We supply a DIY chain that wants a small robotic lawn mower under its own label, for first-time buyers with gardens up to about 250 m². The chain reopens the price with us every autumn, so aim for a factory cost under 90 euros without the station, at 40,000 a year. Competitors will be on the same shelf, and returns eat our margin.

It's a 20 V machine with a 160 mm cut and an hour of mowing per charge. It follows a buried boundary wire and drives nose first into the charging station we already have, which gives 21 V at 1.1 A on two contact plates centred 109 mm above the lawn. The owner should be able to set the cutting height without tools, at least from 25 to 45 mm. It has to manage slopes of 15 degrees. The mower has to fit inside 550 x 360 x 230 mm, because that's the carton space on the pallet, and stay under 6.5 kg, because people carry it one-handed.

It lives outdoors all season, gets hosed down (IPX5) and runs into trees and posts every day. It must pass the robotic mower standard, IEC 60335-2-107. For us that means a big stop control on top, blades standing still within 2 seconds of a stop or a lift at either end, and no easy way in for fingers and feet. Owners will change the blades and the battery themselves with a screwdriver.

# The design

I start with the forces. At the 6.5 kg limit a 15 degree slope asks 6.5 × 9.81 × sin 15° = 16.5 N, and I allow 8 N for grass. Someone snatching the finished 5.5 kg mower off the ground at 3 g pulls 5.5 × 9.81 × 3 = 162 N on the handle. The nose takes whatever the wheels can push with, every day.

**Where the battery goes decides the outline**

Two driven wheels and one caster steer by speed difference, with no steering gear to pay for. I put the driven wheels in front. The mower turns about their axle, and the charging contacts touch about 127 mm ahead of it, so one degree of error moves them 2.2 mm. With the drive at the tail they would be about 306 mm ahead and move 5.3 mm.

The cutter hangs behind the axle, its spindle at 108 mm, and the caster's stem stands 142 mm further back. When the mower reverses, the caster swings forward to 56.5 mm from its stem. That leaves 142 − 80 − 56.5 = 5.5 mm to the blade circle, so the wheelbase can hardly shrink.

An 18 V pack of five 18650 cells (20 V class, 36 Wh) stands between the two drive motors, two cells wide and three high. Side by side, the cells would push each wheel out 29 mm and make the mower 378 mm wide. On top of the motors the same pack would raise it by 46 mm to about 251 mm; a flat one would add only 8 mm, but the motors would block its way to a hatch in the floor. Lengthwise behind the cutter it would make it 571 mm long. Crosswise it would fit there, but its weight belongs on the driven wheels. Each motor tail clears the pocket's wall by about 6 mm.

**A dry box inside a wet skin**

I could seal the outer body itself, but the handle, stop paddle, knob and charging mouth would each need a seal in a curved, knocked surface. Instead the electronics sit in a tub with a lid, and the body and trim need no seal. Just the display board sits above the lid: it hangs under the top panel, which closes on the lid over a foam gasket. In 1 mm steel, tub and lid would weigh about a kilo more than in 3 mm plastic (0.21 m² × 4.7 kg/m²). That would use up the mass allowance, and every post would have to be welded on. At 40,000 a year injection moulding is the clear choice: ABS inside, ASA for the outer skin. It asks for draft, even walls, thin ribs, and slides for the side holes.

A closed-cell foam cord, 4 mm high and squeezed 1.4 mm, seals the joint. It pushes back with about 0.3 N/mm, so 1,035 mm of it makes 310 N, or 22 N on each of 14 screws. Ten of these run on into the trim, which carries the handle, so lifting loads bypass the body. The pull is 16 N a screw if shared evenly; those nearest the handle take more.

A floating bumper with its own switches is the usual way to feel a tree. It costs a second shell, mounts and sensors, and I left it out for the price. The nose is rigid, and the controller reads the jump in wheel current. Peak push is 2 × 4 / 0.089 = 90 N, so I size for 110 N. The tub's floor runs on as a ribbed shelf 0.2 mm behind the nose and takes the knock, rather than the body's two screws.

**Wheels**

Each wheel needs (16.5 + 8) × 0.089 / 2 = 1.1 N m. A bought 36 mm gearmotor, 100:1, gives 2 N m rated and 4 N m peak at 35 rpm, which is 0.33 m/s on a 178 mm wheel. Its own bearings carry the wheel, whose middle is 33 mm out from the motor's face; their life is to be tested. A glass-filled nylon flange joins it to the tub, with an O-ring behind and a lip seal on the 10 mm shaft.

The wheel sits on an 8 mm seat with one flat. At 4 N m the flat's edge presses the hub with about 12 × 4000 / (5.3² × 24) = 71 MPa, averaged along the hub, before the nut's clamping takes its share. That calls for PA6-GF30, which takes about 110 MPa once when moist; daily reversals are to be tested. The TPE tread has two staggered rows of 24 lugs.

**Cutting, and setting its height**

A rigid bar blade hits stones and toes with all its energy. Three small blades that swing on a disc fold back instead. At 3000 rpm a 2.6 g blade pulls 0.0026 × 0.062 × 314² = 16 N on its pivot. A bought 52 mm brushless motor drives the disc directly, at 0.11 N m rated, with no belt to wear.

To change the height I could move the wheels, but both drives are sealed rigidly to the tub. So the motor moves, in a nylon cup on two 6 mm steel pins, with a rubber bellows closing the gap. A knob turns an acetal cam with five level rests, 60 degrees and 5 mm apart, from 25 to 45 mm. The ramps climb at about 17 degrees. For 9 N of deck and bellows that asks 9 × 23 × tan(17° + 11°) = 110 N mm, or 3 N at the knob's rim. What the sprung detent and the cam's O-ring add is to be measured. The cup only rests on the cam, so the deck can ride up over a bump that gets past the guards, for instance in reverse. The guide bushes span 49 mm, and a bump at the disc's front edge acts 83 mm from the pins. They lock only above a friction of 49 / (2 × 83) = 0.3; dry acetal on steel has about 0.2.

**Stopping**

The stop paddle on top holds a magnet over a Hall switch. Pressing lifts the magnet away, so a lost magnet or a broken wire also reads as stop. The caster does the same for the tail: its stem drops 5 mm when lifted. The front axles can't drop, so two infrared sensors look at the lawn from 80 mm up. They lose it at about 100 mm, after a 20 mm lift on bare soil. Over grass cut at 45 mm it can take 100 − (80 − 45) = 65 mm, too late for a hand under the nose. All of them clear a latch that cuts the blade's driver and brakes the blade through a resistor, whatever the software does.

A comb with gaps of 12 to 13 mm ahead of the blades and fences at their sides reach down to 20 mm, below the blades at every step, and the tail overhangs the blade circle by about 150 mm.

**Wiring, assembly, service**

The main board lies flat over the axle, and each motor and each smaller board has its own plugged lead. The blade motor's lead has a loop for the deck's travel. The leads to display and stop sensor are long enough to plug in with the top held 200 mm up.

The tub is filled first: guide pins, cam, deck, bellows, drives, caster, boards. Then the seal goes in and the finished top comes down. Two dowels find the tub before the guide pins reach their sockets. Trim, charging port, blade shield, knob, wheels, disc and underguard follow, and the battery comes last. Each blade hangs on one screw reached from below. The underguard's 170 mm opening passes over the cutter. Six screws open the battery hatch, and the pack pushes onto a fixed plug.

**Check against the brief**

The model doesn't yet have two changes that this list asks for before release: it still has the rigid nose and arches with no sprung cover, and the stop paddle that hinges behind its front edge.

- Size: met, about 499 × 320 × 205 mm. The carton leaves 51 mm of length and 40 mm of width for the sprung cover.
- Mass: met, 5.5 kg against 6.5, which leaves 1 kg for the sprung cover. The handle at 162 N is to be tested.
- 20 V, 160 mm cut: met, with 18 V nominal and 21 V full, and blade tips on a 159 mm circle.
- Cutting height: met, 25 to 45 mm. At the top step 8 mm of float is left.
- Slope: torque met, 1.1 against 2 N m. Grip on wet grass to be tested.
- An hour per charge: to be tested. 36 Wh allows 36 W on average, and the blade motor at its full 35 W would leave almost nothing for the wheels. It can hold in light, frequent mowing only, and the average draw there isn't known yet.
- 250 m²: to be tested. 0.16 × 0.33 × 3600 = 190 m² an hour. Four runs in 12 hours pass over the lawn three times and leave (12 − 4) / 3 = 2.7 h for each charge, which takes at least 2 / 1.1 = 1.8 h.
- Boundary wire: to be tested; coils on a board in the tub's front pick up its field.
- Station: height met, contacts at 109 mm. Docking to be tested, with the sprung cover on. A full charge isn't shown: five cells want 5 × 4.2 = 21 V, all that the station gives, and the diode and shunt on the way take some of it. How full the pack gets has to be worked out.
- IPX5: to be tested.
- Outdoors all season: to be tested, above all the PP wheel covers in the sun and the pack's heat under a dark skin.
- Stop control on top: missed near its front edge. The paddle is big enough, about 70 × 60 mm, but it hinges 8 mm behind that edge, so a press there may not trip it. Before release the hinge must move ahead of the paddle. With it 6 mm ahead, the magnet's arm shrinks from 56 to 42 mm, and the same 4.9 mm of lift asks for a swing of 6.7 degrees instead of 5. The paddle's back edge then drops 66 × sin 6.7° = 7.7 mm, but the lid lies only 5 mm below it. So the shapes of paddle and lid have to be worked out anew, and a press anywhere on the paddle tested.
- Blades still in 2 s: missed after a front lift over 45 mm grass, which the sprung cover under Knocks must feel. Otherwise to be tested; I estimate 1.3 s.
- Finger and foot access under the standard: to be tested, above all at the lowest step. There comb and side fences end 5 mm below the blades and 2.6 mm below the heads of their screws; ending at 30 and 38 mm, they would leave the blades 5 and 13 mm below them. They can hardly reach lower than 20 mm: the brow of a 15 degree slope rises 135 × tan 7.5° = 18 mm midway between wheels and caster. That is also why the lowest step is 25 mm and not 20. The guards' drag in long grass is to be tested, and so is how often the comb catches on bumps over 20 mm, which it now meets before the blades do.
- Knocks: missed for soft or light obstacles, even a child, which wheel current may not feel. The nose's strength is to be tested; the first impact brings ½ × 5.5 × 0.33² = 0.3 J, which a force rising evenly to 110 N stops only over 2 × 0.3 / 110 = 5.5 mm. The rigid nose gives less, so the knock is harder than I sized for. Before release nose and arches need a sprung cover after all, reaching in under the shelf so that a hand there lifts the cover first, with switches that feel a push and a lift; its travel and trip force have to be worked out.
- Owner service: met, blades and battery with a screwdriver.
- Price: not costed; parts, moulds and assembly have to be added up against the 90 euros. The direct blade drive, five-cell pack and moulded parts serve it; the sprung cover adds to it.

One weakness comes with the layout: the blades end 80 mm inside the body's side, so a strip along walls stays uncut.

design.py (build123d, millimetres) builds the pieces and their assembly, and ends with product, the parts list, where each made piece names the folder of its shop programs. Its other words: bodies: what moves as one, the first standing still; joins: how the copies of a body hold; joints: a tree, each at 0 in the pose drawn; holds_by: the pair that keeps a setting, or hand, or load; lifted: off the floor for this move; stops: copies that meet at the end of a range; followers: pushed along until they touch; rolls: how it runs on the floor; springs: their two ends; cables: drawn only; order: each copy with the way it comes from, and how far; show: about six seconds of the product at work; along: threaded on before the wire is fixed; limbs: a latch, tab or flap that bends as part of its piece; yearly: how many are made in a year; spec: the ratings, loads, sizes and flows of such a product; drives: what moves each axis; tools: tool points with their payload. Part 1 of 3:

FILE: design.py
"""Robotic lawn mower, 20 V, 160 mm cut. X points to its right, Y forward, Z up; the origin lies on the lawn under the middle of the drive axle."""

import math
from functools import cache

from build123d import *


WALL = 3
DRAFT = 1
GAP = 0.8  # between the outer covers
PRESS = 0.08  # interference of pins and bushes in moulded seats, whose cores are held to 0.03

# Rear body: the skirt's outline and the top's, right half, from the wheel arch to the tail
SKIRT_Z, KNUCKLE_Z, LEDGE_Z = 53, 114, 163
SKIRT = [(153, -80), (155, -130), (155, -178), (150, -228), (135, -266), (107, -296), (74, -319), (38, -332), (0, -336)]
SHOULDER = [(114, -80), (113, -130), (111, -175), (106, -212), (96, -241), (78, -262), (54, -274), (27, -280), (0, -281)]
KNUCKLE_IN, KNUCKLE_BLEND = 0.06, 12  # the share of the way from skirt to shoulder at the knuckle, and half its height
SCOOP = {-70: [(175, 69, 0), (125, 113, 9), (120, 175, 0)], -310: [(175, 74, 0), (107, 116, 9), (102, 175, 0)]}  # x, z, radius at two y
GRIP_RECESS, GRIP_DEPTH = [(58, 136, 14), (92, 180, 0)], 4  # finger room under the handle
LEDGE_OPENING = [(96, -60, 0), (94, -205, 20), (72, -252, 25), (30, -271, 40)]
RIM_HEIGHT, RIM_PROUD = 7, [-1, -1, -1, -1, 1, 3, 3, 3, 3]
WHEEL_HOUSE_BACK = (126, -97.2)  # the wall behind each wheel: its inner edge and its place

# Nose and wheel arches: side profiles (y, z) at each x
NOSE_Z = 61
HULL = {
    0: [(-110, 204), (-20, 204), (40, 200), (85, 185), (120, 164), (143, 143), (153, 122), (158, 90), (161, 45)],
    42: [(-110, 204), (-20, 204), (40, 200), (84, 184), (117, 163), (139, 142), (149, 122), (154, 90), (157, 45)],
    78: [(-110, 203), (-20, 203), (40, 199), (80, 185), (110, 164), (130, 144), (139, 122), (145, 90), (150, 45)],
    103: [(-110, 202), (-20, 202), (38, 198), (76, 186), (103, 167), (121, 145), (129, 122), (135, 90), (140, 45)],
    122: [(-110, 198), (-20, 199), (36, 196), (72, 185), (97, 166), (113, 145), (121, 122), (127, 90), (132, 45)],
    141: [(-110, 191), (-20, 192), (34, 190), (68, 180), (91, 162), (105, 142), (112, 121), (118, 90), (123, 45)],
    166: [(-110, 178), (-20, 179), (30, 177), (60, 169), (81, 153), (92, 137), (99, 119), (104, 90), (108, 45)],
}
FRONT_VIEW = [(160.2, 40, 0), (158.6, 129, 12), (140.5, 149, 12), (139, 215, 0)]
ARCH = [(-96, 40, 0), (-93, 121, 8), (-74, 152, 20), (-51, 187, 8), (40, 187, 90), (91, 158, 42), (101.5, 68, 6), (107, 59, 0), (108, 40, 0)]  # y, z, radius
ARCH_RIB_X, ARCH_RIB_FOOT = (126, 132), 152  # two ribs carry a knock on the nose over the wheel
ARCH_BACK = [(119, -61, 198), (121, -97, 162), (139, -82, 155), (124, -96, 122)]  # corners of the two facets behind the arch
APRON, APRON_DEPTH = [(79, 50, 0), (36, 118, 0)], 2
CHEEK, CHEEK_DEPTH, CHEEK_Z = [(55, 132, 0), (88, 72, 3), (135, 70, 4), (138, 132, 0)], 3.8, (70, 122)
MOUTH, MOUTH_TOP = [(30, 88, 8), (44, 108, 10), (26, 140, 0)], 130

# Top: the crown that panel and trim share, as (y, z) on the centre line, and its radius across
CROWN, CROWN_R = [(-310, 190.5), (-215, 193), (-120, 194), (-40, 192), (30, 186.5), (95, 175.5)], 1300

# Grey trim, right half from the tail forward. Each row: the outer edge and its band's height, two creases, the bulge between them, the inner edge and its lip's depth.
# An outer edge without z lies on the nose's hull.
TRIM_WALL = 3
TRIM = [
    ((0, -337, 181), 17, (0, -324, 187), 0, (0, -313, 190), (0, -306), 14),
    ((45, -330, 181), 17, (41, -318, 187), 0, (37, -308, 190), (34, -302), 14),
    ((79, -308, 181), 17, (71, -300, 187), 0, (65, -293, 190), (60, -288), 14),
    ((98, -274, 181), 17, (88, -270, 187), 0, (80, -266, 190), (74, -263), 14),
    ((109, -231, 181), 17, (98, -230, 187), 0, (89, -229, 190), (83, -228), 12),
    ((116, -186, 181), 17, (104, -186, 187), 0, (94, -185, 190), (88, -185), 9),
    ((120, -141, 181), 17, (107, -141, 187), 0, (97, -141, 190), (90.5, -141), 7),
    ((121, -96, 181), 17, (108, -98, 187), 0, (97, -100, 190), (91, -100), 7),
    ((119, -62), 6, (113, -63, 200), 0, (96, -70, 190), (90.5, -70), 7),
    ((120, -22), 6, (114, -22, 201), -1, (95, -28, 189), (89, -28), 7),
    ((120, 20), 6, (114, 19, 200), -1, (92, 11, 186), (86, 10), 7),
    ((117, 58), 6, (111, 55, 193), -1, (88, 41, 183), (82, 38), 7),
    ((106, 91), 6, (101, 86, 181), 0, (84, 60, 180), (78.5, 54), 7),
    ((86, 118), 6, (82, 112, 163), 2, (80, 70, 178), (76, 61), 7),
    ((60, 140), 5, (57, 134, 143), 5, (76, 76, 176), (74, 65), 7),
    ((51, 142.5), 5, (49, 137, 142.5), 6, (64, 82, 175.5), (62, 71), 7),
    ((42, 144.5), 5, (40, 139, 142), 6, (51, 87, 175), (50, 76), 7),
    ((30, 146.5), 5, (29, 141, 141.5), 6, (36, 92, 175), (36.5, 33), 7),
    ((15, 148), 5, (14, 142.5, 141.5), 6, (18, 94, 175), (18, 33), 7),
    ((0, 148.5), 5, (0, 143, 141.5), 6, (0, 94.5, 175), (0, 33), 7),
]
TRIM_CORNERS = (7, 8, 14, 16, 17)  # rows at which its edges turn sharply
NAME_PLATE, NAME_AT, NAME_TILT = [(38, -9, 3), (45, 9, 2)], (0, 79, 177.8), -10.5
NAME_PLANE = Plane(NAME_AT).rotated((NAME_TILT, 0, 0))

RATING_PLATE = (146, 61, 109)  # width, foot and top; its seams run on through the rim

# Top panel
PANEL_BACK = [(83.5, -205), (73, -225), (52, -242), (27, -251), (0, -253)]
PANEL_FOOT = [(85, -207), (80, -233), (65, -259), (35, -274), (0, -277)]
SHELF_Z, SHELF = 189.5, [(30, -14, 0), (50, -36, 15), (57, -110, 300), (53, -227, 47)]
RECESS_Z, RECESS = 186.5, [(42, -43, 8), (42, -124, 2), (47, -131, 3), (45, -211, 32)]
RECESS_BEVEL, DRAIN, KNOB_COLLAR = (-120, -84), (43.3, -154, 3, 32), (22.6, 3)  # beside the keys, beside the knob, and under it
RAIN_AT, RAIN_SIZE, RAIN_PITCH, RAIN_Z = (-52, -69), (14, 24), 10, 190
RAIN_TOP, RAIN_PIN = 4, (2.5, 13, 4, 2.2)  # the holder's height; a pin's shank and head
FILM_Y, FILM_SIZE, FILM_R = -76, (80, 62), 7
FILM_T = 0.28  # polyester overlay film, which flexes with the keys
FILM_Z = RECESS_Z - FILM_T
WINDOW_Y, WINDOW_SIZE, WINDOW_R, LENS_LAP, LENS_T = -67, (66, 21), 4, 1.8, 1.2
LENS = (*(size + 2 * LENS_LAP for size in WINDOW_SIZE), WINDOW_R + LENS_LAP, LENS_T)
KEY_Y, KEY_PITCH, KEY_SIZE, KEY_R, KEY_RISE = -93, 19, (13, 10), 2.5, 0.4
KEYS = [(KEY_PITCH * (k - 1.5), KEY_Y) for k in range(4)]
KEY_FIELD, KEY_SINK = (73, 20, 4), 0.5  # the keys lie in a sunk field, which the film spans without adhesive
KEY_Z = FILM_Z - KEY_SINK
KEY_ARM, KEY_T, KEY_ROOT, KEY_SWING, KEY_GAP, SWITCH_HIGH = (3.5, 5), 1.2, 9, 3.2, 0.3, 5  # under the film each key hangs on an arm over its tact switch

# Stop paddle
PADDLE_HALF, PADDLE_Y, PADDLE_TOP = 35, (-28, 32), 205.5
PIVOT_Y, PIVOT_Z, PIVOT_D, PADDLE_SWING, PADDLE_CATCH_Z = 24, 175, 5, 5, 181
PADDLE_SPRING_AT, PADDLE_SEAT_Z, PADDLE_STOP_X = (-10, -8), 198, 12
STOP_MAGNET_AT, STOP_SHELF_Z, STOP_GAP, TONGUE = (0, 80), 159, 0.4, (12, 2.5)  # a tongue ahead of the pivot lifts the magnet 4.9 off its switch
SENSOR_POCKET = (8, 0.7)  # in the wall behind a Hall switch
MAGNET, MAGNET_PROUD, SENSOR_ROOM = (6, 5), 0.6, 1.4  # a Hall switch gets 85 mT or more with its magnet near (run), and 21 mT or less with it away (stop)
PANEL_SKIRT = [(-290, LEDGE_Z), (-205, LEDGE_Z), (-170, PADDLE_CATCH_Z), (-15, PADDLE_CATCH_Z), (PIVOT_Y - 6, PIVOT_Z + 2.6), (PIVOT_Y + 6, PIVOT_Z + 2.6), (85, 169)]

# Height knob: five steps of 5 from 25 to 45; it stands at the middle one
KNOB_Y, KNOB_D, KNOB_TOP = -167, 71, 204
LOBE_R, LOBE_HALF, LOBE_VALLEY, LOBE_ANGLE, KNOB_CORE_R = 33, 7.5, 12, 77, 17
STEPS, STEP_ANGLE, STEP_RISE = 5, 60, 5
KNOB_SWING, LIFT = STEP_ANGLE * (STEPS - 1) / 2, STEP_RISE * (STEPS - 1) / 2  # each way

# Drive wheels; their own z runs outward from the inner edge
AXLE_Z, WHEEL_X, WHEEL_WIDE = 89, 112, 44
TREAD_R, RIM_R, LUGS = 80, 76, 24
DISC_Z, DISC_T, RIM_Z, HUB_Z = 27, 2.5, 38, 5
COVER_SCREW_R, CAP_D, CAP_HOLE, CAP_SEAT_Z, CAP_CATCH_Z = 69, 36, 32, 42.3, 35
CAP_BARB_Z = CAP_CATCH_Z - 0.6
SPOKE_ANGLE = (67.5, 7.5)  # right and left wheel
WINDOW = [(44.5, 70.5, 21.5, 10.3), (37, 61.5, 32, 15.5), (29, 60.5, 33, 16.5)]  # of the cover: height, outer and inner radius, half a spoke
SLOT, SLOT_DEPTH = (43.5, 0, 42, 15.5), 10

# Caster
CASTER_Y, TRAIL, CASTER_D, CASTER_WIDE, CASTER_HUB = -250, 19, 75, 34, 30
ROD_D, ROD_BEND, CASTER_DROP = 8, 11, 5
SOCKET_Z, SOCKET_D, SOCKET_CAP_Z, CAP_R, CAP_T = 120, 19.6, 140, 8.2, 2
PIN_D, WASHER_T, BUSH_FLANGE = 3, 1.6, 1.2
CASTER_BUSH = dict(bore=8.3, outer=11, long=8, flange=13)  # 0.25 of play is left once it is pressed in
CAP_RING, STEM_WASHER = (CASTER_BUSH["flange"], 1.5), (5.3, 10, 1)
CARRIER, CARRIER_STUD, ROD_TAP = (8, 10), (5, 8), (4.2, 11.5, 9)  # the lift magnet's hexagon and stud; the drill, its depth and the thread's
ROD_TOP = SOCKET_Z + BUSH_FLANGE + CASTER_DROP
ROD_PATH = [(0, 0, ROD_TOP), (0, 0, 83), (27, 0, 74), (27, -TRAIL, CASTER_D / 2), (-23, -TRAIL, CASTER_D / 2)]

# Chassis and lid
TUB, TUB_DRAFT = [(94, 96, 18), (94, -215, 30), (40, -270, 25)], 1.5
BAY_Z, FLOOR_Z, STEP_Y, JOINT_Z, EAR_Z, LID_Z = 60, 98, -24, 140, 133, 170
GROOVE, GROOVE_Z, LIP = 3.6, 135.5, 5.6
SEAL_WIDE, SEAL_HIGH, SEAL_SQUEEZE = 3.2, 4, 1.4  # closed-cell foam, which pushes back with 0.3 N a mm
LUG = [(4.7, -3, 3.5), (4.7, 3, 3.5), (-5, 9, 0), (-5, -9, 0)]  # round a screw, flaring into the rim
LID_SIDE = [(-290, 155, 0), (-204, 158, 8), (-186, LID_Z, 8), (38, LID_Z, 8), (62, STOP_SHELF_Z, 8), (105, STOP_SHELF_Z, 0)]
TRIM_SCREWS = {(103, 48): 166, (103, -40): 166, (103, -120): LEDGE_Z, (103, -182): LEDGE_Z, (58, 105): 147}  # from the chassis into the trim: where its boss begins
LID_SCREWS, LID_BOSS_Z, BODY_SCREW = [(73.5, -249), (28, -278)], 151.5, (107, 107)
DOWEL_AT, DOWEL_D, DOWEL_LONG = (103, -80), 5, 18  # they find the chassis before the guide pins reach the lid
PANEL_SCREWS = [(70, -170), (73, -104), (73, -46), (66, 8)]
CONSOLE, CONSOLE_Z, CONSOLE_SQUEEZE, CHANNEL = (0, -75, 130, 72), 174, 1.7, (1.4, 2.6)  # the walls that keep its gasket
SCREW_RING, SCREW_GLAND = (3, 1), (5.4, 0.8)  # the O-ring round a screw that passes the sealed wall, and its recess
VENT_AT, VENT_D, VENT_OPEN = (-58, -190), 29, 20  # it lets the bellows breathe
LEAD_FORKS = [(-78, -160), (-78, -110)]
PILOT = {2.2: 1.8, 2.9: 2.4, 3.9: 3.2}  # core holes for thread-forming screws
ROD_PINS = [(0, 0, FLOOR_Z - BUSH_FLANGE - WASHER_T - PIN_D / 2), (-CASTER_HUB / 2 - 0.2 - WASHER_T - PIN_D / 2, -TRAIL, CASTER_D / 2)]

# Chin: the chassis' floor runs on as a shelf behind the nose's foot, and takes its knocks
CHIN, CHIN_Z, CHIN_GAP, CHIN_DRAFT = [(88, 78, 0), (110, 101, 12), (165, 103, 0), (165, 165, 0)], 61.5, 0.2, 0.6
CHIN_RIBS, CHIN_RIB_Z = (-72, -24, 0, 24, 72), 86  # they back the apron, and lead the nose over the shelf's edge
CHIN_FRONT, CHIN_FLANGE = [(153, CHIN_Z), (153, 70), (100, CHIN_RIB_Z)], 2.5  # a flange stiffens each end, ahead of the wheel
CHIN_HOLES, CHIN_HOLE = [(12, 104), list(TRIM_SCREWS)[-1]], 14  # drains, and the driver's way to the nose screws

# Underguard: its fences show under the skirt
GUARD, GUARD_FRONT, GUARD_BRIM_Z = [(100, 0, 0), (100, -238, 45), (50, -317, 30)], -33, 62
FENCE, FENCE_STEP_Z = [(-214, 63, 0), (-200, 20, 6), (-66, 20, 6), (-41, 63, 0)], 24  # ends below the blades at every step
GUARD_SCREWS, CASTER_HOLE = [(84, -48), (58, -232)], (0, -266, 72, 92, 20)

# Comb under the bay and the hatch, which keeps hands and feet from the blades
COMB_Y, COMB_Z, COMB_PITCH, COMB_T, COMB_TEETH = (36, 62), 20, 15, 2.8, 13

# Wheel drives
SEAT_X, FLANGE_T = 101, 4
GEAR_D, GEAR_LONG, DRIVE_LONG, GEAR_PCD, GEAR_PILOT, GEAR_RATIO = 36, 42, 73, 28, 22, 100
AXLE_D, AXLE_SEAT_D, AXLE_FLAT = 10, 8, 7
FLANGE_SCREWS = [(16, 23), (-16, 23), (-16, -23), (16, -23)]
LEAD_EXIT, LEAD_RECESS = 11, 6  # the lead leaves the motor's tail, this far over its axis, so that it passes the chassis' bore
O_RING, O_CORD = 39, 2
AXLE_SHOULDER = WHEEL_X + HUB_Z - WASHER_T - SEAT_X
AXLE_THREAD = (WHEEL_X + DISC_Z + DISC_T - 0.5 - SEAT_X, WHEEL_X + RIM_Z + 2 - SEAT_X)

# Cutting deck; heights count from the blades' underside
SPINDLE_Y, CUT_Z, CUT_D = -108, 35, 160
GUARD_OPENING = CUT_D + 10  # the underguard comes off over the cutter
BLADE, BLADE_REACH, BLADE_HOLE, BLADE_PIVOT_R, BLADE_EDGE, BLADE_LAND = (35, 18, 0.6), 25, 6.2, 54.5, 22, 0.05
DISC_D, DISC_UNDER, DISC_DISH, HUB_SCREW_R = 134, 0.9, 7, 13
HUB_FOOT, HUB_FLANGE = DISC_DISH + 2.5, 6
INSERT_LONG = 6
SHIELD_R, CUP_FOOT, CUP_R, CUP_TOP = 82, 23, 30.5, 111
MOTOR_D, MOTOR_LONG, MOTOR_PCD, SPINDLE_D = 52, 54, 36, 8
MOTOR_PILOT, SPINDLE_SEAL = (20, 1.5), (SPINDLE_D, 16, 5)
SPINDLE_END = HUB_FOOT - CUP_FOOT - 3
MOTOR_RINGS, MOTOR_CORD = (24, 45), 1.5  # O-rings inside and outside the motor's screws
GUIDE_X, GUIDE_BACK, GUIDE_D, GUIDE_Z, GUIDE_LONG, SLEEVE_FOOT = 65, 16, 6, 76, 100, 63
GUIDES = [(x, SPINDLE_Y - GUIDE_BACK) for x in (GUIDE_X, -GUIDE_X)]  # midway between the deck's weight and the cam
GUIDE_BUSH = dict(bore=6.6, outer=9, long=7, flange=12)  # its play takes up the pins' spacing
SLEEVE_D, WELL_D, GUIDE_PRESS = 13, 15.5, 0.15  # only their interference holds the bushes
FLOAT = 8  # what the deck can still rise at the highest step
NOSE_FOOT, NOSE_R = 92, 2
CAM_Z, CAM_R, RAMP_R, CAM_NECK, CAM_SHOULDER_Z, CAM_TOP, CAM_LUG = 104, 26, 23, 12, 163, KNOB_TOP - 3.5, 7
CAM_FLATS, CAM_FLAT_Z, CAM_BARB_Z, KNOB_HUB = (4, -4.5), 175.4, 180.5, 16.6  # unequal flats, so that the knob fits one way only
CAM_BARB, CAM_BARB_ANGLE = 1, 75
CAM_PIVOT_D, CAM_SHOULDER_R, CAM_FLOAT, CAM_GLAND = 13.4, 9, 0.3, (15.3, 2.7)  # the shoulder shuts the O-ring into the lid's gland
DETENT_R, DETENT_DEPTH, DETENT_FLOOR_Z, BALL_D = 16, 1, 87, 6
BALL_Z = CAM_Z + DETENT_DEPTH - BALL_D / 2
PADDLE_SPRING = dict(outer=10, wire=1, fitted=PADDLE_SEAT_Z - LID_Z)
DETENT_SPRING = dict(outer=5.6, wire=0.7, fitted=round(BALL_Z - math.sqrt((BALL_D / 2) ** 2 - 2.1 ** 2) - DETENT_FLOOR_Z, 1))
BELLOWS_R, BELLOWS_FLANGE_R, RING_SCREW_R, SQUEEZED = (33, 44), 51, 56, 1
CLAMP_SIDE, CLAMP_R, CLAMP_BORE, CLAMP_T, CLAMP_HOLE = 106, 30, 92, 2, 3.3

# Battery, charging port and boards
CELL_D, PACK_LONG, PACK_Y, PACK_Z = 18.6, 72, 28.5, 61.5
POCKET, POCKET_Z, HATCH = (0, 30, 37, 77), 121, (68, 94)
HATCH_SCREWS = [(29, POCKET[1] + y) for y in (-41, 0, 41)]
PACK_HIGH, PACK_SOCKET, PACK_PLUG = 3 * CELL_D, (0, 32, 12, 6, 1), (6, 12)  # the heights of the socket and of the plug on it
PACK_SPIGOT, PLUG_FLANGE, PLUG_SCREW_X, PLUG_SEAT_Z = (9, 3, 4.5), (32, 7, 1.5), 12, 130  # the pack is pushed onto a plug in the pocket's roof
PAD = (16, 48, 5)
GASKETS = {"console": (*CONSOLE[2:], 8, 1, 5, 5), "hatch": (*POCKET[2:], 4, 5.5, 4, 1.5)}  # the sealed outline and its radius; reach beyond it, width, thickness
STUD_X, STUD_Z, STUD_SEAT_Y, STUD_PAD_Y, PORT_Y = 15, 109, 92, 95.8, 103.8
STUD_RING, STUD_GLAND, TERMINAL_T, WAVE_T = (4, 1.5), (8, 1.1), 0.8, 0.5
STUD_D, STUD_LONG, STUD_PLAIN, STUD_FLATS, STUD_COLLAR, STUD_POST, STUD_TAP = 4, 12, 3, 12, 2, 7, (3.3, 9.5, 8)
STUD_TOP, STUD_WASHER, NUT_T = PORT_Y + 2.5 - STUD_PAD_Y, (4.3, 12, 1), 2
TERMINAL_Y = STUD_SEAT_Y - STUD_WASHER[2] - NUT_T  # between two nuts, so that no plastic lies in its clamp
CONTACT_T, CONTACT_WIDE, CONTACT_HOLE, CONTACT_HEEL = 0.5, 10, 4.3, 5
CONTACT_R, CONTACT_LEGS, CONTACT_BENDS = 1, (13, 8, 11, 5), (90, 18, -45)
BOARD_T, BOARD_R, BOARD_HOLE, HALL_HOLE = 1.6, 2, 3.2, 2.5
MAIN_AT, MAIN_SIZE, MAIN_HOLES = (0, 6, 128), (150, 96), [(68, -41), (-68, -41), (0, -41), (68, 41), (-68, 41), (0, 41)]
DISPLAY_AT, DISPLAY_SIZE, DISPLAY_HOLES = (0, -76, 173.4), (96, 58), [(43, -18), (-43, -18), (43, 24), (-40, 24)]
COIL_AT, COIL_SIZE, COIL_HOLES = (0, 81.5, 88), (144, 16), [(38, 0), (-38, 0)]
# Two infrared sensors under the coil board look at the lawn; they lose it when the nose or an arch is lifted, or the mower is turned over
GROUND_SENSORS, GROUND_SENSOR, GROUND_WINDOW = [(50, 0), (-50, 0)], (13.6, 7, 8), (16, 11, 2, 1)
GROUND_WINDOW_Z = COIL_AT[2] - GROUND_SENSOR[2] - GROUND_WINDOW[-1] - 0.2
HALL_SIZE, HALL_HOLES, STOP_BOARD_Z = (38, 20), [(15, 0), (-15, 0)], STOP_SHELF_Z - WALL - SENSOR_ROOM
MAIN_PLUGS = {"right": (52, -40), "left": (-52, -40), "blade": (21.5, -40), "display": (-18, -41), "battery": (16, 40), "charge": (-16, 41), "coils": (-50, 41), "lift": (-68, 0), "stop": (50, 41)}
DISPLAY_PLUG, RAIN_PLUG, COIL_PLUG, HALL_PLUG = (0, 24), (-42, 4), (-25.5, 0), (0, 6.4)


def both(half):
    """A whole outline from its right half; points on the centre line stand once."""
    return [*half, *[(-p[0], *p[1:]) for p in half[::-1] if p[0]]]


def paired(points):
    """Places on the right and on the left."""
    return [(side * p[0], *p[1:]) for p in points for side in (1, -1)]


def smooth(rows, steps, knots=None):
    """More rows, on a natural cubic spline through the given ones."""
    n, knots = len(rows) - 1, knots or range(len(rows))
    spans = [b - a for a, b in zip(knots, knots[1:])]
    columns = []
    for p in zip(*rows):
        rate = [(b - a) / h for a, b, h in zip(p, p[1:], spans)]
        m = [rate[0], *rate]
        for _ in range(30):
            m[0], m[n] = (3 * rate[0] - m[1]) / 2, (3 * rate[-1] - m[n - 1]) / 2
            for i in range(1, n):
                a, b = spans[i - 1], spans[i]
                m[i] = (b * (3 * rate[i - 1] - m[i - 1]) + a * (3 * rate[i] - m[i + 1])) / (2 * (a + b))
        columns.append([(1 + 2 * t) * (1 - t) ** 2 * p[i] + t * t * (3 - 2 * t) * p[i + 1] + spans[i] * t * (1 - t) * ((1 - t) * m[i] - t * m[i + 1]) for i in range(n) for t in (k / steps for k in range(steps))] + [p[n]])
    return list(zip(*columns))


def outward(points, closed=True):
    """For each corner of an anticlockwise outline, the way that moves its sides out by 1."""
    flat, n = [Vector(p[0], p[1]) for p in points], len(points)
    sides = [(flat[(i + 1) % n] - flat[i]).normalized().cross(Vector(0, 0, 1)) for i in range(n if closed else n - 1)]
    pairs = zip([sides[-1 if closed else 0], *sides], sides if closed else [*sides, sides[-1]])
    return [(a + b) / (1 + a.dot(b)) for a, b in pairs]


def outline(corners, z=0.0, grow=0.0):
    """A closed wire through corners (x, y, radius) at height z, moved out by grow."""
    if sum(a[0] * b[1] - a[1] * b[0] for a, b in zip(corners, [*corners[1:], corners[0]])) < 0:
        corners = corners[::-1]
    spots, n, runs = [Vector(c[0], c[1], z) + way * grow for c, way in zip(corners, outward(corners))], len(corners), []
    for i, (c, p) in enumerate(zip(corners, spots)):
        a, b = (spots[i - 1] - p).normalized(), (spots[(i + 1) % n] - p).normalized()
        if len(c) < 3 or not c[2]:
            runs.append([p])
            continue
        r, half = max(c[2] + (grow if a.cross(b).Z < 0 else -grow), 0.3), math.acos(a.dot(b)) / 2
        runs.append([p + a * (r / math.tan(half)), p + (a + b).normalized() * (r / math.sin(half) - r), p + b * (r / math.tan(half))])
    edges = []
    for run, after in zip(runs, [*runs[1:], runs[0]]):
        edges += [Edge.make_three_point_arc(*run)] if len(run) == 3 else []
        edges += [Edge.make_line(run[-1], after[0])] if (run[-1] - after[0]).length > 1e-5 else []
    return Wire(edges)


def tiers(corners, levels, at=Plane.XY):
    """A solid of one outline, through levels (z, grow)."""
    return Solid.make_loft([at * outline(corners, z, grow) for z, grow in levels], ruled=True)


def lean(height, draft=DRAFT):
    return abs(height) * math.tan(math.radians(draft))


def block(corners, z0, z1, draft=DRAFT, grow=0.0, at=Plane.XY):
    """The outline at z0, drawn to z1 with draft; a negative draft widens it."""
    return tiers(corners, [(z0, grow), (z1, grow - lean(z1 - z0, draft))], at)


def oblong(x, y, wide, long, radius=0):
    return [(x + a * wide / 2, y + b * long / 2, radius) for a, b in ((1, -1), (1, 1), (-1, 1), (-1, -1))]


def peg(x, y, d, z0, z1, draft=DRAFT, at=Plane.XY):
    """A round boss or core pin of diameter d at z0, drawn to z1 with draft."""
    foot = Plane((x, y, z0), x_dir=(1, 0, 0), z_dir=(0, 0, z1 - z0))
    return at * (Solid.make_cone(d / 2, d / 2 - lean(z1 - z0, draft), abs(z1 - z0), foot) if draft else Solid.make_cylinder(d / 2, abs(z1 - z0), foot))


def pilot(x, y, screw, z0, z1, at=Plane.XY):
    """The cored hole for a thread-forming screw that enters at z0, with its lead-in."""
    r, way = PILOT[screw] / 2, math.copysign(1, z1 - z0)
    return at * Pos(x, y) * spun([(0, z0 - way), (r + 0.5, z0 - way), (r + 0.45, z0), (r + 0.05, z0 + way * 0.6), (r + 0.05 - lean(z1 - z0, 0.5), z1), (0, z1)])


def frame(corners, z0, z1, wide, draft=DRAFT, grow=0.0):
    """A rib of that width at z0 inside the outline, thinner toward z1."""
    return block(corners, z0, z1, draft, grow) - block(corners, z0, z1, -draft, grow - wide)


def d_shape(d, flat, z0, z1, draft=0):
    """A round bar with one flat, which faces +X."""
    return peg(0, 0, d, z0, z1, draft) - block(oblong(flat, 0, d, d), z0, z1, -draft)


def polar(radius, angle, x=0, y=0):
    return x + radius * math.cos(math.radians(angle)), y + radius * math.sin(math.radians(angle))


def turned(corners, angle):
    c, s = polar(1, angle)
    return [(p[0] * c - p[1] * s, p[0] * s + p[1] * c, *p[2:]) for p in corners]


def spun(profile):
    """A solid of revolution about Z from corners (r, z, radius)."""
    return Solid.revolve(Face(Plane.XZ * outline(profile)), 360, Axis.Z)


def join(*solids):
    add(list(solids), clean=False)


def cut(*solids):
    add(list(solids), clean=False, mode=Mode.SUBTRACT)


def keep(solid):
    add(solid, clean=False, mode=Mode.INTERSECT)


def hit(shape, x, y, top=True):
    """The highest or lowest point of a shape over (x, y), and its normal there."""
    found = [h for face in shape.faces() for h in face.find_intersection_points(Axis((x, y, 0), (0, 0, 1)))]
    return (max if top else min)(found, key=lambda h: h[0].Z)


def hanging(shell, x, y, d, z0):
    """A boss that hangs from the middle of a curved wall down to z0, where it is d across."""
    (under, _), (over, normal) = hit(shell, x, y, top=False), hit(shell, x, y)
    return peg(x, y, d, z0, over.Z + 20, -0.6).split(Plane((under + over) / 2, z_dir=normal), Keep.BOTTOM)


def skin(grid, inset, closing, flat):
    """A smooth solid through rows of points, moved outward by inset(point), so inward where that is negative. Each row is closed through closing(first point), and the end rows keep their coordinate number flat."""
    wires, last = [], len(grid) - 1
    for i, row in enumerate(grid):
        points = []
        for j, p in enumerate(row):
            normal = (grid[min(i + 1, last)][j] - grid[max(i - 1, 0)][j]).cross(row[min(j + 1, len(row) - 1)] - row[max(j - 1, 0)]).normalized()
            moved = list(p + normal * inset(p))
            moved[flat] = tuple(p)[flat] if i in (0, last) else moved[flat]
            points.append(Vector(*moved))
        corners = [points[-1], *closing(row[0]), points[0]]
        wires.append(Wire([Edge.make_spline(points, parameters=list(range(len(points)))), *(Edge.make_line(a, b) for a, b in zip(corners, corners[1:]))]))
    return Solid.make_loft(wires)


SIDE = Plane.YZ  # its x is Y, its y is Z, and it faces +X
FRONT = Plane.XZ  # its x is X, its y is Z, and it faces -Y


# The skin that the covers are cut from


@cache
def dome(inset=0.0):
    """The rear body, solid and without its scoops."""
    def share(z):
        low, high, over = KNUCKLE_IN / (KNUCKLE_Z - SKIRT_Z), (1 - KNUCKLE_IN) / (LEDGE_Z - KNUCKLE_Z), z - KNUCKLE_Z
        return KNUCKLE_IN + low * over + (high - low) * (max(over, 0) if abs(over) > KNUCKLE_BLEND else (over + KNUCKLE_BLEND) ** 2 / (4 * KNUCKLE_BLEND))

    foot, top = smooth(both(SKIRT), 2), smooth(both(SHOULDER), 2)
    grid = [[Vector(*a, z) + (Vector(*b) - Vector(*a)) * share(z) for a, b in zip(foot, top)] for z in range(42, 181, 6)]
    return skin(grid, lambda p: -inset, lambda p: [], 2)


@cache
def hull(inset=0.0, cheek=False):
    """The nose and the arches, solid and wider than the mower; with cheek, the floor of the cheeks' pockets."""
    rows = [(-x, *(v for p in HULL[x] for v in p)) for x in sorted(HULL, reverse=True) if x] + [(x, *(v for p in HULL[x] for v in p)) for x in HULL]
    grid = [[Vector(r[0], *p) for p in smooth(list(zip(r[1::2], r[2::2])), 2)] for r in smooth(rows, 2, [r[0] for r in rows])]
    fade = lambda p: max(CHEEK_DEPTH * (CHEEK_Z[1] - p.Z) / (CHEEK_Z[1] - CHEEK_Z[0]), -3) * cheek
    behind = lambda p: min(max((p.Y - 110) / 25, 0), 1) * min(max((100 - abs(p.X)) / 20, 0), 1) * (inset == WALL)  # a thicker wall behind the apron
    return skin(grid, lambda p: -inset - fade(p) - behind(p), lambda p: [Vector(p.X, p.Y, 45)], 0)


def crown_z(x, y):
    line = smooth(CROWN, 20, [p[0] for p in CROWN])
    a, b = next((a, b) for a, b in zip(line, line[1:]) if b[0] >= y)
    return a[1] + (b[1] - a[1]) * (y - a[0]) / (b[0] - a[0]) - x * x / (2 * CROWN_R)


def crown(inset=0.0):
    wires = []
    for y, _ in smooth(CROWN, 3, [p[0] for p in CROWN]):
        arc = [Vector(x, y, crown_z(x, y - 1e-6) - inset) for x in (-100, 0, 100)]
        wires.append(Wire([Edge.make_three_point_arc(*arc), *Wire.make_polygon([arc[2], (100, y, 150), (-100, y, 150), arc[0]], close=False).edges()]))
    return Solid.make_loft(wires)


@cache
def trim_runs():
    """The trim's sections all round, anticlockwise from the left arch, in runs between its corners. Each: the outer edge, the way out, the band's height, the creases with the bulge between them, the inner edge, the way out there, the lip's depth."""
    half = [(*edge[:2], edge[2] if len(edge) > 2 else hit(hull(), *edge)[0].Z, band, *first, bulge, *second, *inner, lip) for edge, band, first, bulge, second, inner, lip in TRIM]
    ring = half + [tuple(-v if k in (0, 4, 8, 11) else v for k, v in enumerate(r)) for r in half[-2:0:-1]]
    n = len(ring)
    stops = [-TRIM_CORNERS[0], *TRIM_CORNERS, *(n - k for k in TRIM_CORNERS[::-1])]
    ways = [(*tuple(a)[:2], *tuple(b)[:2]) for a, b in zip(outward([r[:2] for r in ring]), outward([r[11:13] for r in ring]))]
    runs = [smooth([ring[k % n] + ways[k % n] for k in range(a, b + 1)], 3 if b - a > 1 else 1) for a, b in zip(stops, stops[1:])]
    return [[(Vector(r[:3]), Vector(r[14:16]), r[3], Vector(r[4:7]), r[7], Vector(r[8:11]), Vector(*r[11:13], crown_z(*r[11:13])), Vector(r[16:18]), r[13]) for r in run] for run in runs]


def trim_section(edge, out, band, first, bulge, second, inner, back, lip):
    """The trim's channel at one place: a band outside, the creased top, a lip inside."""
    up, t, ease = Vector(0, 0, 1), TRIM_WALL, 1.2
    slope = lambda a, b: (b.Z - a.Z) / math.hypot(b.X - a.X, b.Y - a.Y)
    thick, rise = up * t * math.hypot(1, slope(first, second)), slope(edge, first)
    middle = (first + second) / 2 + up * bulge
    foot, toe = edge + out * lean(band, 1.5) - up * band, inner - back * lean(lip, 1.5) - up * lip
    path, eased = [foot, edge, first, middle, second, inner, toe], {}
    for k in (1, 2, 4, 5):
        eased[k] = [path[k] + (path[k + way] - path[k]).normalized() * ease for way in (-1, 1)]
    under = [toe + back * (t - 0.4), inner + back * (t - 0.4) - up * t, second - thick]
    wall = [first - thick, edge - out * (t - 0.1) + up * t * (rise - math.hypot(1, rise)), foot - out * (t - 0.1)]
    strokes = [(foot, eased[1][0]), (eased[1][0], edge, eased[1][1]), (eased[1][1], eased[2][0]), (eased[2][0], first, eased[2][1]), (eased[2][1], middle, eased[4][0]), (eased[4][0], second, eased[4][1]), (eased[4][1], eased[5][0]), (eased[5][0], inner, eased[5][1]), (eased[5][1], toe), (toe, under[0]), under[:2], under[1:], (under[2], middle - thick, wall[0]), wall[:2], wall[1:], (wall[2], foot)]
    return [Edge.make_bezier(*s) for s in strokes]


@cache
def trim_ring():
    return Solid(Shell([face for run in trim_runs() for face in Shell.make_loft([Wire(trim_section(*s)) for s in run]).faces()]))


def along(runs, z=None):
    """A closed wire through runs of points, at height z if one is given."""
    runs = [[p if z is None else Vector(p.X, p.Y, z) for p in run] for run in runs]
    return Wire([Edge.make_spline(run, parameters=list(range(len(run)))) if len(run) > 2 else Edge.make_line(*run) for run in runs])


def trim_room():
    """The opening in the body that the trim lies in."""
    ring = lambda grow, rise, z=None: along([[s[0] + s[1] * grow + Vector(0, 0, rise) for s in run] for run in trim_runs()], z)
    shaft = Solid.make_loft([ring(-1, 0, 105), ring(0.3, -22), ring(0.9, 8), ring(2, 0, 220)], ruled=True)
    return shaft & block([(-130, LEDGE_Z), (-72, LEDGE_Z), (-50, 121), (170, 121), (170, 205), (-130, 205)], -170, 170, 0, at=SIDE)


def scoop(side, inset=0.0):
    shape = lambda rows: [(side * x, z, r) for x, z, r in [*rows, (190, 175, 0), (190, rows[0][1], 0)]]
    return Solid.make_loft([FRONT * outline(shape(rows), -y, inset) for y, rows in SCOOP.items()], ruled=True)


def rear_solid(inset=0.0):
    grip = block(both(GRIP_RECESS), 235, 345, 0, inset, FRONT) - dome(GRIP_DEPTH + inset)
    level = block(oblong(0, -215, 340, 258), SKIRT_Z - inset, LEDGE_Z - inset, 0)
    return (dome(inset) & level) - [scoop(1, inset), scoop(-1, inset), grip]


def front_solid(inset=0.0):
    solid = hull(inset) & block(both(FRONT_VIEW), -170, 105, 0, -inset, FRONT)
    solid &= block(oblong(0, 30, 340, 290), NOSE_Z - inset, 220, 0)
    for side in (1, -1):
        peak, low, out, foot = (Vector(side * x, y, z) for x, y, z in ARCH_BACK)
        for normal in ((low - peak).cross(out - peak), (foot - low).cross(out - low)):
            normal = normal.normalized() * side
            solid = solid.split(Plane(low - normal * inset, z_dir=normal), Keep.BOTTOM)
    if not inset:
        solid -= block(both(APRON), -135, -170, -25, -9, FRONT) - hull(APRON_DEPTH)
    for side in (1, -1):
        slant = Plane((side * 110, 133, 0), x_dir=(1, -side * 0.4, 0), z_dir=(-side * 0.4, -1, 0))
        solid -= block([((side * x - side * 110) * 1.08, z, r) for x, z, r in CHEEK], 14, -12, -20, inset - 3, slant) - hull(inset, True)
    return solid


def mouth(grow=0.0):
    return block(both(MOUTH), -138, -175, -DRAFT, grow, FRONT)


@cache
def body_shell():
    """The black body as the two halves of its mould give it: the mouth is formed by a slide."""
    with BuildPart() as shell:
        join(rear_solid(), front_solid() - trim_room())
        rim = [[Vector(*p) - way * (proud - back) for p, way, proud in zip(both(SKIRT), outward(both(SKIRT), False), RIM_PROUD + RIM_PROUD[-2::-1])] for back in (0, 0.4)]
        rim = [[Vector(p) for p in smooth([tuple(p) for p in row], 2)][6:-6] for row in rim]
        join(Solid.make_loft([along([row, [row[-1], row[0]]], z) for row, z in zip(rim, (SKIRT_Z, SKIRT_Z + RIM_HEIGHT))], ruled=True))
        cut(rear_solid(WALL), front_solid(WALL))
        inside = front_solid(WALL / 2)
        join(*(inside & block(oblong(side * x, 30, 1.3, 190), ARCH_RIB_FOOT, 205, -0.6) for x in ARCH_RIB_X for side in (1, -1)))
        cut(*(block(ARCH, side * 105, side * 170, 0, at=SIDE) for side in (1, -1)))
        cut(block(both(LEDGE_OPENING), LEDGE_Z - 8, LEDGE_Z + 1, -2))
        (x, y), rear = WHEEL_HOUSE_BACK, rear_solid(WALL / 2)
        join(*(rear & block(oblong(side * (x + 20), y, 40, 2), SKIRT_Z + 0.5, KNUCKLE_Z + 8, -0.6) for side in (1, -1)))
        join(*(inside & block(oblong(side * BODY_SCREW[0], BODY_SCREW[1] + 12, 2.2, 20), JOINT_Z + WALL + 0.5, LID_Z, -0.6) for side in (1, -1)))  # gussets of its two bosses
        cut(*(block(oblong(side * (RATING_PLATE[0] + 1) / 2, -325, 1, 24), SKIRT_Z - 1, SKIRT_Z + RIM_HEIGHT + 1, -2) - dome(-2.2) for side in (1, -1)))
    return shell.part

def panel_solid(inset=0.0):
    """The top panel, solid: its edge follows the trim, and its back falls away under the handle."""
    runs, half, rear = trim_runs(), PADDLE_HALF + 0.6 + inset, PADDLE_Y[0] - 0.6 - inset
    wires = []
    for z, back, gap in ((LEDGE_Z - 1, PANEL_FOOT, GAP - 0.55), (195, PANEL_BACK, GAP + 0.15)):
        edge = lambda s: s[6] - s[7] * (gap + inset)
        side = [edge(s) for s in runs[2][:9:-4] + runs[2][8::-2] + runs[0][:-8:-2]]
        sink = inset * (1.25 if back is PANEL_FOOT else 1.2)
        tail = [Vector(*p) + way * (sink - 0.6 * (z > 190)) for p, way in zip(both(back), outward(both(back), False))]
        flip = lambda run: [Vector(-p.X, p.Y) for p in run[::-1]]
        loop = [Vector(p.X, p.Y, z) for p in (*side, *tail, *flip(side))]
        if not wires:
            knots = [sum((b - a).length for a, b in zip(loop[:k], loop[1:k + 1])) for k in range(len(loop))]
        slack = gap - GAP
        horn = [Vector(half + slack, rear - slack, z), Vector(half + slack + 1, edge(runs[4][-1]).Y, z), *(Vector(p.X, p.Y, z) for p in (edge(runs[3][-1]), side[0]))]
        front = [Vector(p.X, p.Y, z) for p in (*flip(horn), *horn)]
        wires.append(Wire([Edge.make_spline(loop, parameters=knots), *(Edge.make_line(a, b) for a, b in zip(front, front[1:]))]))
    solid = Solid.make_loft(wires, ruled=True) & crown(inset)
    solid -= tiers(both(SHELF), [(SHELF_Z - inset, inset * 0.25), (SHELF_Z + 6, 12 + inset * 2.25)])
    return solid - tiers(both(RECESS), [(RECESS_Z - inset, inset * 0.6), (RECESS_Z + 6, 3 + inset * 1.1)])


# Covers and what shows on them


def make_body(side_holes=True):
    shell = body_shell()
    with BuildPart() as body:
        join(shell, *(hanging(shell, x, y, 8.5, JOINT_Z + WALL) for x, y in paired([BODY_SCREW])))
        cut(*(pilot(x, y, 3.9, JOINT_Z + WALL, JOINT_Z + 15) for x, y in paired([BODY_SCREW])))
        cut(*(peg(x, y, 4.6, LEDGE_Z + 1, LEDGE_Z - WALL - 0.5) for (x, y, z) in paired([(*p, z) for p, z in TRIM_SCREWS.items()]) if z == LEDGE_Z))
        if side_holes:
            cut(mouth())
    return body.part


def make_trim():
    ring, bosses = trim_ring(), paired([(*p, z) for p, z in TRIM_SCREWS.items()])
    with BuildPart() as trim:
        join(ring, *(hanging(ring, x, y, 8.5, z) for x, y, z in bosses))
        cut(*(pilot(x, y, 3.9, z, hit(ring, x, y, top=False)[0].Z - 0.8) for x, y, z in bosses))
        join(block(both(NAME_PLATE), -1.8, 0, 20, 0.2, NAME_PLANE))  # flat land for the name plate
        cut(block(both(NAME_PLATE), 0, 3, -30, 0.5, NAME_PLANE))
    return trim.part


def make_name_plate():
    with BuildPart() as plate:
        add(tiers(both(NAME_PLATE), [(0, 0), (1.2, -0.05), (1.8, -0.7)]))
    return plate.part


def make_rating_plate():
    wide, foot, top = RATING_PLATE
    fields = [oblong(0, foot + 14, wide - 10, 20, 2), *(oblong(17 * (k - 3.5), top - 12.5, 15.5, 17, 1.5) for k in range(8))]
    with BuildPart() as plate:
        join(block(oblong(0, (foot + top) / 2, wide, top - foot, 4), 305, 345, 2, 0.5, FRONT) & dome(-1.8))
        cut(dome(-0.2))
        cut(*(block(field, 312, 345, -1, -0.3, FRONT) - dome(-1.4) for field in fields))
    return plate.part


def stadium(x, y, wide, long):
    return oblong(x, y, wide, long, min(wide, long) / 2 - 0.1)


def display_holes():
    return [(DISPLAY_AT[0] + x, DISPLAY_AT[1] + y) for x, y in DISPLAY_HOLES]


def make_top_panel():
    top, board = 196, DISPLAY_AT[2] + BOARD_T
    with BuildPart() as under:  # what hangs from it
        add(frame(oblong(*CONSOLE, 8), LID_Z + GASKETS["console"][-1] - CONSOLE_SQUEEZE, top, 1.8, -0.5, -0.6))
        add([peg(x, y, 6.5, LID_Z, top, -0.6) for x, y in paired(PANEL_SCREWS)])
        add([peg(x, y, 6, board, top, -0.6) for x, y in display_holes()])
    with BuildPart() as panel:
        join(panel_solid() & block([*PANEL_SKIRT, (85, 200), (-290, 200)], -100, 100, 0, at=SIDE))
        cut(panel_solid(WALL))
        join(*(under.part & panel_solid(WALL / 2)).solids())
        join(block(stadium(*RAIN_AT, *RAIN_SIZE), SHELF_Z - 0.4, RAIN_Z, 10, 0.4))
        cut(block(stadium(*RAIN_AT, *RAIN_SIZE), RAIN_Z, top, -20, 0.7), block(stadium(*RAIN_AT, RAIN_SIZE[0] - 7, RAIN_SIZE[1] - 7), RAIN_Z + 1, RECESS_Z - 4))
        edge = RECESS[0][0]
        bevel = both([(edge, RECESS_Z + 1), (edge + 5, SHELF_Z + 0.3)])
        cut(block(bevel, -RECESS_BEVEL[0], -RECESS_BEVEL[1], 0, at=FRONT) & block(oblong(0, sum(RECESS_BEVEL) / 2, 120, RECESS_BEVEL[1] - RECESS_BEVEL[0] - 1), SHELF_Z + 1, RECESS_Z, 45))
        cut(*(block(stadium(*drain), RECESS_Z - 4, RECESS_Z + 0.5, -2) for drain in paired([DRAIN])))
        # the film lies flush; under it, the lens on its ledge and the four keys
        window = oblong(0, WINDOW_Y, *WINDOW_SIZE, WINDOW_R)
        cut(block(oblong(0, FILM_Y, *FILM_SIZE, FILM_R), FILM_Z, RECESS_Z + 0.2, -3, 0.2))
        cut(block(window, FILM_Z - LENS_T, RECESS_Z, -DRAFT, LENS_LAP + 0.2), block(window, RECESS_Z, RECESS_Z - 4, grow=-0.5))
        cut(block(oblong(0, KEY_Y, *KEY_FIELD), KEY_Z, RECESS_Z, -3))
        for x, y in KEYS:
            key, arm_y = oblong(x, y, *KEY_SIZE, KEY_R), y + (KEY_SIZE[1] + KEY_ARM[1]) / 2 - 2
            arm = lambda wide, long: oblong(x, arm_y, KEY_ARM[0] + wide, KEY_ARM[1] + long)
            slot = block(key, RECESS_Z, RECESS_Z - 4, 2) + block(arm(2.4, 2), RECESS_Z, RECESS_Z - 4, 2)
            cut(slot - block(key, RECESS_Z, RECESS_Z - 4, -2, -1.2) - block(arm(0, 4), RECESS_Z, RECESS_Z - 4, -2))
            cut(block(oblong(x, y + 2.2, KEY_SIZE[0] + 1, KEY_SIZE[1] + 5.4, KEY_R), KEY_Z - KEY_T, RECESS_Z - 4, -2))
            join(peg(x, y, 2.4, board + SWITCH_HIGH + KEY_GAP, KEY_Z - 0.5, -2), peg(x, y, 5, KEY_Z - 0.5, FILM_Z + KEY_RISE, 10))
        join(peg(0, KNOB_Y, KNOB_COLLAR[0], RECESS_Z - 1, RECESS_Z + KNOB_COLLAR[1]))  # keeps the recess' water off the shaft
        cut(peg(0, KNOB_Y, KNOB_HUB + 1.6, CONSOLE_Z, RECESS_Z + KNOB_COLLAR[1] + 1, -0.6))
        cut(*(pilot(x, y, 2.9, LID_Z, crown_z(x, y) - WALL + 0.3) for x, y in paired(PANEL_SCREWS)), *(pilot(x, y, 2.9, board, board + 9) for x, y in display_holes()))
        ticks = [turned(oblong(KNOB_D / 2 + 3.5, 0, 4, 1.6), 90 - KNOB_SWING + STEP_ANGLE * k) for k in range(STEPS)]
        cut(*(Pos(0, KNOB_Y) * block(tick, RECESS_Z - 0.6, RECESS_Z + 0.2, -10) for tick in ticks))
    return panel.part


def make_key_film():
    """Closed, with four embossed keys; its print is left off."""
    emboss = lambda z: tiers(oblong(0, 0, *KEY_SIZE, KEY_R), [(z, KEY_RISE), (z + KEY_RISE, 0)])
    with BuildPart() as film:
        with BuildSketch():
            RectangleRounded(*FILM_SIZE, FILM_R)
        extrude(amount=FILM_T)
        with Locations(*((x, y - FILM_Y) for x, y in KEYS)):
            add(emboss(FILM_T))
            add(emboss(0), mode=Mode.SUBTRACT)
    return film.part


def make_pane(wide, long, radius, thick):
    with BuildPart() as pane:
        with BuildSketch():
            RectangleRounded(wide, long, radius)
        extrude(amount=thick)
    return pane.part


def make_display_lens():
    return make_pane(*LENS)


def make_ground_window():
    return make_pane(*GROUND_WINDOW)


def make_rain_holder():
    with BuildPart() as holder:
        add(tiers(stadium(0, 0, *RAIN_SIZE), [(0, 0), (RAIN_TOP - 1, -0.1), (RAIN_TOP, -1.2)]))
        add(block(stadium(0, 0, RAIN_SIZE[0] - 7, RAIN_SIZE[1] - 7), 0, -3, grow=-0.08))
        add(block(stadium(0, 0, RAIN_SIZE[0] - 5, RAIN_SIZE[1] - 5), RAIN_TOP, RAIN_TOP - 1, 30), mode=Mode.SUBTRACT)  # holds a drop across the pins
        add(block(oblong(0, 0, 3, 4, 1), -3, 0.8), mode=Mode.SUBTRACT)
        with GridLocations(0, RAIN_PITCH, 1, 2):
            add(peg(0, 0, RAIN_PIN[0] + 0.1, -4, RAIN_TOP, 0), mode=Mode.SUBTRACT)
    return holder.part


def rain_pin_profile():
    d, long, head, high = RAIN_PIN
    return [(0, -long), (d / 2 - 0.3, -long), (d / 2, -long + 0.5), (d / 2, 0), (head / 2, 0), (head / 2, 0.8), (0.8, high), (0, high)]


def make_rain_pin():
    with BuildPart() as pin:
        add(spun(rain_pin_profile()))
    return pin.part


def cam_flats(z0, z1, play=0.0):
    """What the two flats take off the cam's neck."""
    return [block(oblong(x + math.copysign(4 + play, x), 0, 8, 14), z0, z1, -0.6) for x in CAM_FLATS]


def knob_window():
    """The window in the hub's finger, which the cam's barb snaps into."""
    return block(oblong(0, CAM_BARB_Z + 1.9, 3, 4), CAM_FLATS[0] - 0.6, CAM_FLATS[0] + 3, -1, at=SIDE)


def make_knob(side_holes=True):
    lobe = [(LOBE_R, -LOBE_HALF, 5.5), (LOBE_R, LOBE_HALF, 5.5), (*polar(LOBE_VALLEY, 60), 14)]
    grip, foot, r = [c for k in range(3) for c in turned(lobe, LOBE_ANGLE + 120 * k)], RECESS_Z + 0.8, KNOB_D / 2
    hub_foot = CAM_FLAT_Z + 0.4
    with BuildPart() as knob:
        core = KNOB_CORE_R
        add(spun([(0, foot), (r, foot), (r - 0.02, foot + 1.5), (core + 0.3, foot + 5.5), (core, KNOB_TOP - 3.2), (core - 2.8, KNOB_TOP - 0.3), (0, KNOB_TOP - 0.3)]))
        add(tiers(grip, [(foot + 1, 0.5), (KNOB_TOP - 3, 0), (KNOB_TOP - 1, -0.9), (KNOB_TOP, -2.6)]))
        add(tiers(grip, [(foot - 1, -1.8), (KNOB_TOP - 4.5, -2.4), (KNOB_TOP - 3, -3.8)]), mode=Mode.SUBTRACT)
        add(spun([(0, foot - 1), (r - 3, foot - 1), (r - 3.1, foot + 0.1), (core - 2, foot + 3.4), (core - 2.3, KNOB_TOP - 4.6), (core - 3.8, KNOB_TOP - 3), (0, KNOB_TOP - 3)]), mode=Mode.SUBTRACT)
        add(spun([(0, KNOB_TOP - 1), (8, KNOB_TOP - 1), (14, KNOB_TOP + 0.2), (0, KNOB_TOP + 0.2)]), mode=Mode.SUBTRACT)  # dished crown
        with PolarLocations(23, 3, LOBE_ANGLE):
            add(block(oblong(0, 0, 11, 6.5, 2.5), KNOB_TOP + 0.1, KNOB_TOP - 0.6, 30), mode=Mode.SUBTRACT)
        add(block([(0, r - 1), (-1.4, r - 4), (1.4, r - 4)], foot + 3, foot + 1.4, 5), mode=Mode.SUBTRACT)  # pointer
        # hub with a springy finger
        add(d_shape(KNOB_HUB, KNOB_HUB / 2 + CAM_FLATS[0] + 2, hub_foot, KNOB_TOP - 2, -0.6))
        add(peg(0, 0, CAM_NECK + 0.2, hub_foot, CAM_TOP, 0.6) - cam_flats(hub_foot, CAM_TOP, 0.1), mode=Mode.SUBTRACT)
        add([block(oblong(5.5, y, 5.5, 1.6), hub_foot, CAM_BARB_Z + 13, 0.6) for y in (4.2, -4.2)], mode=Mode.SUBTRACT)
        if side_holes:
            add(knob_window(), mode=Mode.SUBTRACT)
    return knob.part


def paddle_solid(inset=0.0):
    back, front = PADDLE_Y
    side = [(back + 0.4, PIVOT_Z), (back + 0.8, 191, 10), (back + 3.5, PADDLE_TOP, 3), (back + 38, PADDLE_TOP - 3.5, 16), (front - 0.4, 188.5, 3), (front - 0.1, PIVOT_Z)]
    across = both([(PADDLE_HALF, PIVOT_Z), (PADDLE_HALF - 0.3, 191, 10), (PADDLE_HALF - 3.5, 212)])
    lower = lambda corners: [(c[0], c[1] - 2 * inset * (c[1] == PIVOT_Z), *c[2:]) for c in corners]
    return block(lower(side), -40, 40, 0, -inset, SIDE) & block(lower(across), -40, 40, 0, -inset, FRONT)


def make_paddle():
    (back, front), (x, y), (wide, t) = PADDLE_Y, STOP_MAGNET_AT, TONGUE
    foot, pocket = STOP_SHELF_Z + STOP_GAP + MAGNET_PROUD, STOP_SHELF_Z + STOP_GAP + MAGNET[1]
    under = [(front - 1.5, PIVOT_Z), (front + 1, PIVOT_Z), (y - 10, pocket - 0.4), (y + wide, pocket - 0.4)]
    top = Plane((0, back + 3.5, PADDLE_TOP)).rotated((-math.degrees(math.atan2(3.5, 34.5)), 0, 0))
    with BuildPart() as paddle:
        add(paddle_solid())
        fillet([e for e in paddle.edges() if abs(e.center().X) > 30 and e.center().Z > PIVOT_Z + 1], 2.8)
        add(paddle_solid(2.5), mode=Mode.SUBTRACT)
        add(block(oblong(0, 16.5, 56, 26, 4), -0.7, 1, -30, at=top), mode=Mode.SUBTRACT)  # sunk field
        for side in (1, -1):
            add(peg(PIVOT_Y, PIVOT_Z, PIVOT_D, side * (PADDLE_HALF - 1.5), side * (PADDLE_HALF + 8), 0, SIDE))
            add(block(oblong(side * 24, back - 1, 3, 5), PIVOT_Z, PADDLE_CATCH_Z))  # catch under the panel
            step = [(back + 4, PIVOT_Z), (back + 5, 197), (back + 33, 195), (back + 39, PIVOT_Z)]
            add(block(step, side * (PADDLE_HALF - 2), side * (PADDLE_HALF + 1), 0, at=SIDE) & block(oblong(0, 0, 2 * PADDLE_HALF + 0.4, 80), PIVOT_Z, PADDLE_TOP, 0.6))  # stepped cheek
            add(block(oblong(side * PADDLE_STOP_X, back + 4.5, 2, 6), PIVOT_Z, PADDLE_TOP, -0.6) & paddle_solid(1))  # rib over the lid's stop
        add(peg(*PADDLE_SPRING_AT, 11, PADDLE_SEAT_Z, PADDLE_TOP - 3.5, -1))
        add(peg(*PADDLE_SPRING_AT, 7, PADDLE_SEAT_Z, PADDLE_SEAT_Z - 5, 4))
        add(peg(*PADDLE_SPRING_AT, 4, PADDLE_SEAT_Z - 6, PADDLE_SEAT_Z + 2.5), mode=Mode.SUBTRACT)
        plan = both([(wide / 2, front - 3), (wide / 2, y + wide / 2 - 0.5, wide / 2 - 1)])
        add(block([*under, *((a, b + t) for a, b in under[::-1])], -wide, wide, 0, at=SIDE) & Pos(x, 0) * block(plan, foot, PADDLE_CATCH_Z))
        add(peg(x, y, 8.5, foot, pocket + 0.5, -DRAFT))
        add(peg(x, y, MAGNET[0] + 0.2, foot, pocket, 0), mode=Mode.SUBTRACT)
    return paddle.part


def make_charging_port():
    (low, foot, r0), (wide, middle, r1), (high, top, _) = MOUTH
    rim = both([(low, foot, r0), (wide, middle, r1), (wide + (high - wide) * (MOUTH_TOP - 2 - middle) / (top - middle), MOUTH_TOP - 2, 6)])
    throat = oblong(0, STUD_Z, 58, 27, 5)
    with BuildPart() as port:
        join(block(rim, -160, -130, 1.5, -0.05, FRONT) & hull(-0.3))
        join(block(throat, -131, -PORT_Y, 1.5, at=FRONT))
        cut(block(rim, -160, -132.5, 1.5, -2.3, FRONT), block(throat, -134, -PORT_Y - 2.5, 1.5, -2.2, FRONT))
        join(*(block(oblong(side * (STUD_X + 2), STUD_Z + z, 12, 1.8), -PORT_Y - 2, -PORT_Y - 4, 2, at=FRONT) for side in (1, -1) for z in (6.1, -6.1)))  # keep the contacts from turning
        seat = STUD_PAD_Y + STUD_COLLAR  # two bosses pass the station's knock to the studs' collars
        join(*(peg(x, STUD_Z, STUD_FLATS, -seat, -PORT_Y - 1, -DRAFT, FRONT) for x in (STUD_X, -STUD_X)))
        cut(*(peg(x, STUD_Z, STUD_POST + 0.3, -PORT_Y - 2.6, 1 - seat, -DRAFT, FRONT) for x in (STUD_X, -STUD_X)))
    return port.part


def stud_profile(shank=STUD_D):
    """The charging stud, with its collar on z = 0; shank: the diameter of the length that gets the thread."""
    r, collar, post = STUD_D / 2, STUD_FLATS / math.sqrt(3) + 0.1, STUD_POST / 2
    return [(0, -STUD_LONG), (shank / 2 - 0.3, -STUD_LONG), (shank / 2, 0.5 - STUD_LONG), (shank / 2, -STUD_PLAIN), (r, 0.5 - STUD_PLAIN), (r, 0), (collar, 0), (collar, STUD_COLLAR), (post, STUD_COLLAR), (post, STUD_TOP - 0.3), (post - 0.3, STUD_TOP), (0, STUD_TOP)]


def make_stud():
    with BuildPart() as stud:
        add(spun(stud_profile()))
        with BuildSketch():
            RegularPolygon(STUD_FLATS / 2, 6, major_radius=False)
        extrude(amount=STUD_LONG, both=True, mode=Mode.INTERSECT)
        add([peg(0, 0, d, STUD_TOP, STUD_TOP - deep, 0) for d, deep in (STUD_TAP[:2], (STUD_D, STUD_TAP[2]))], mode=Mode.SUBTRACT)
    return stud.part
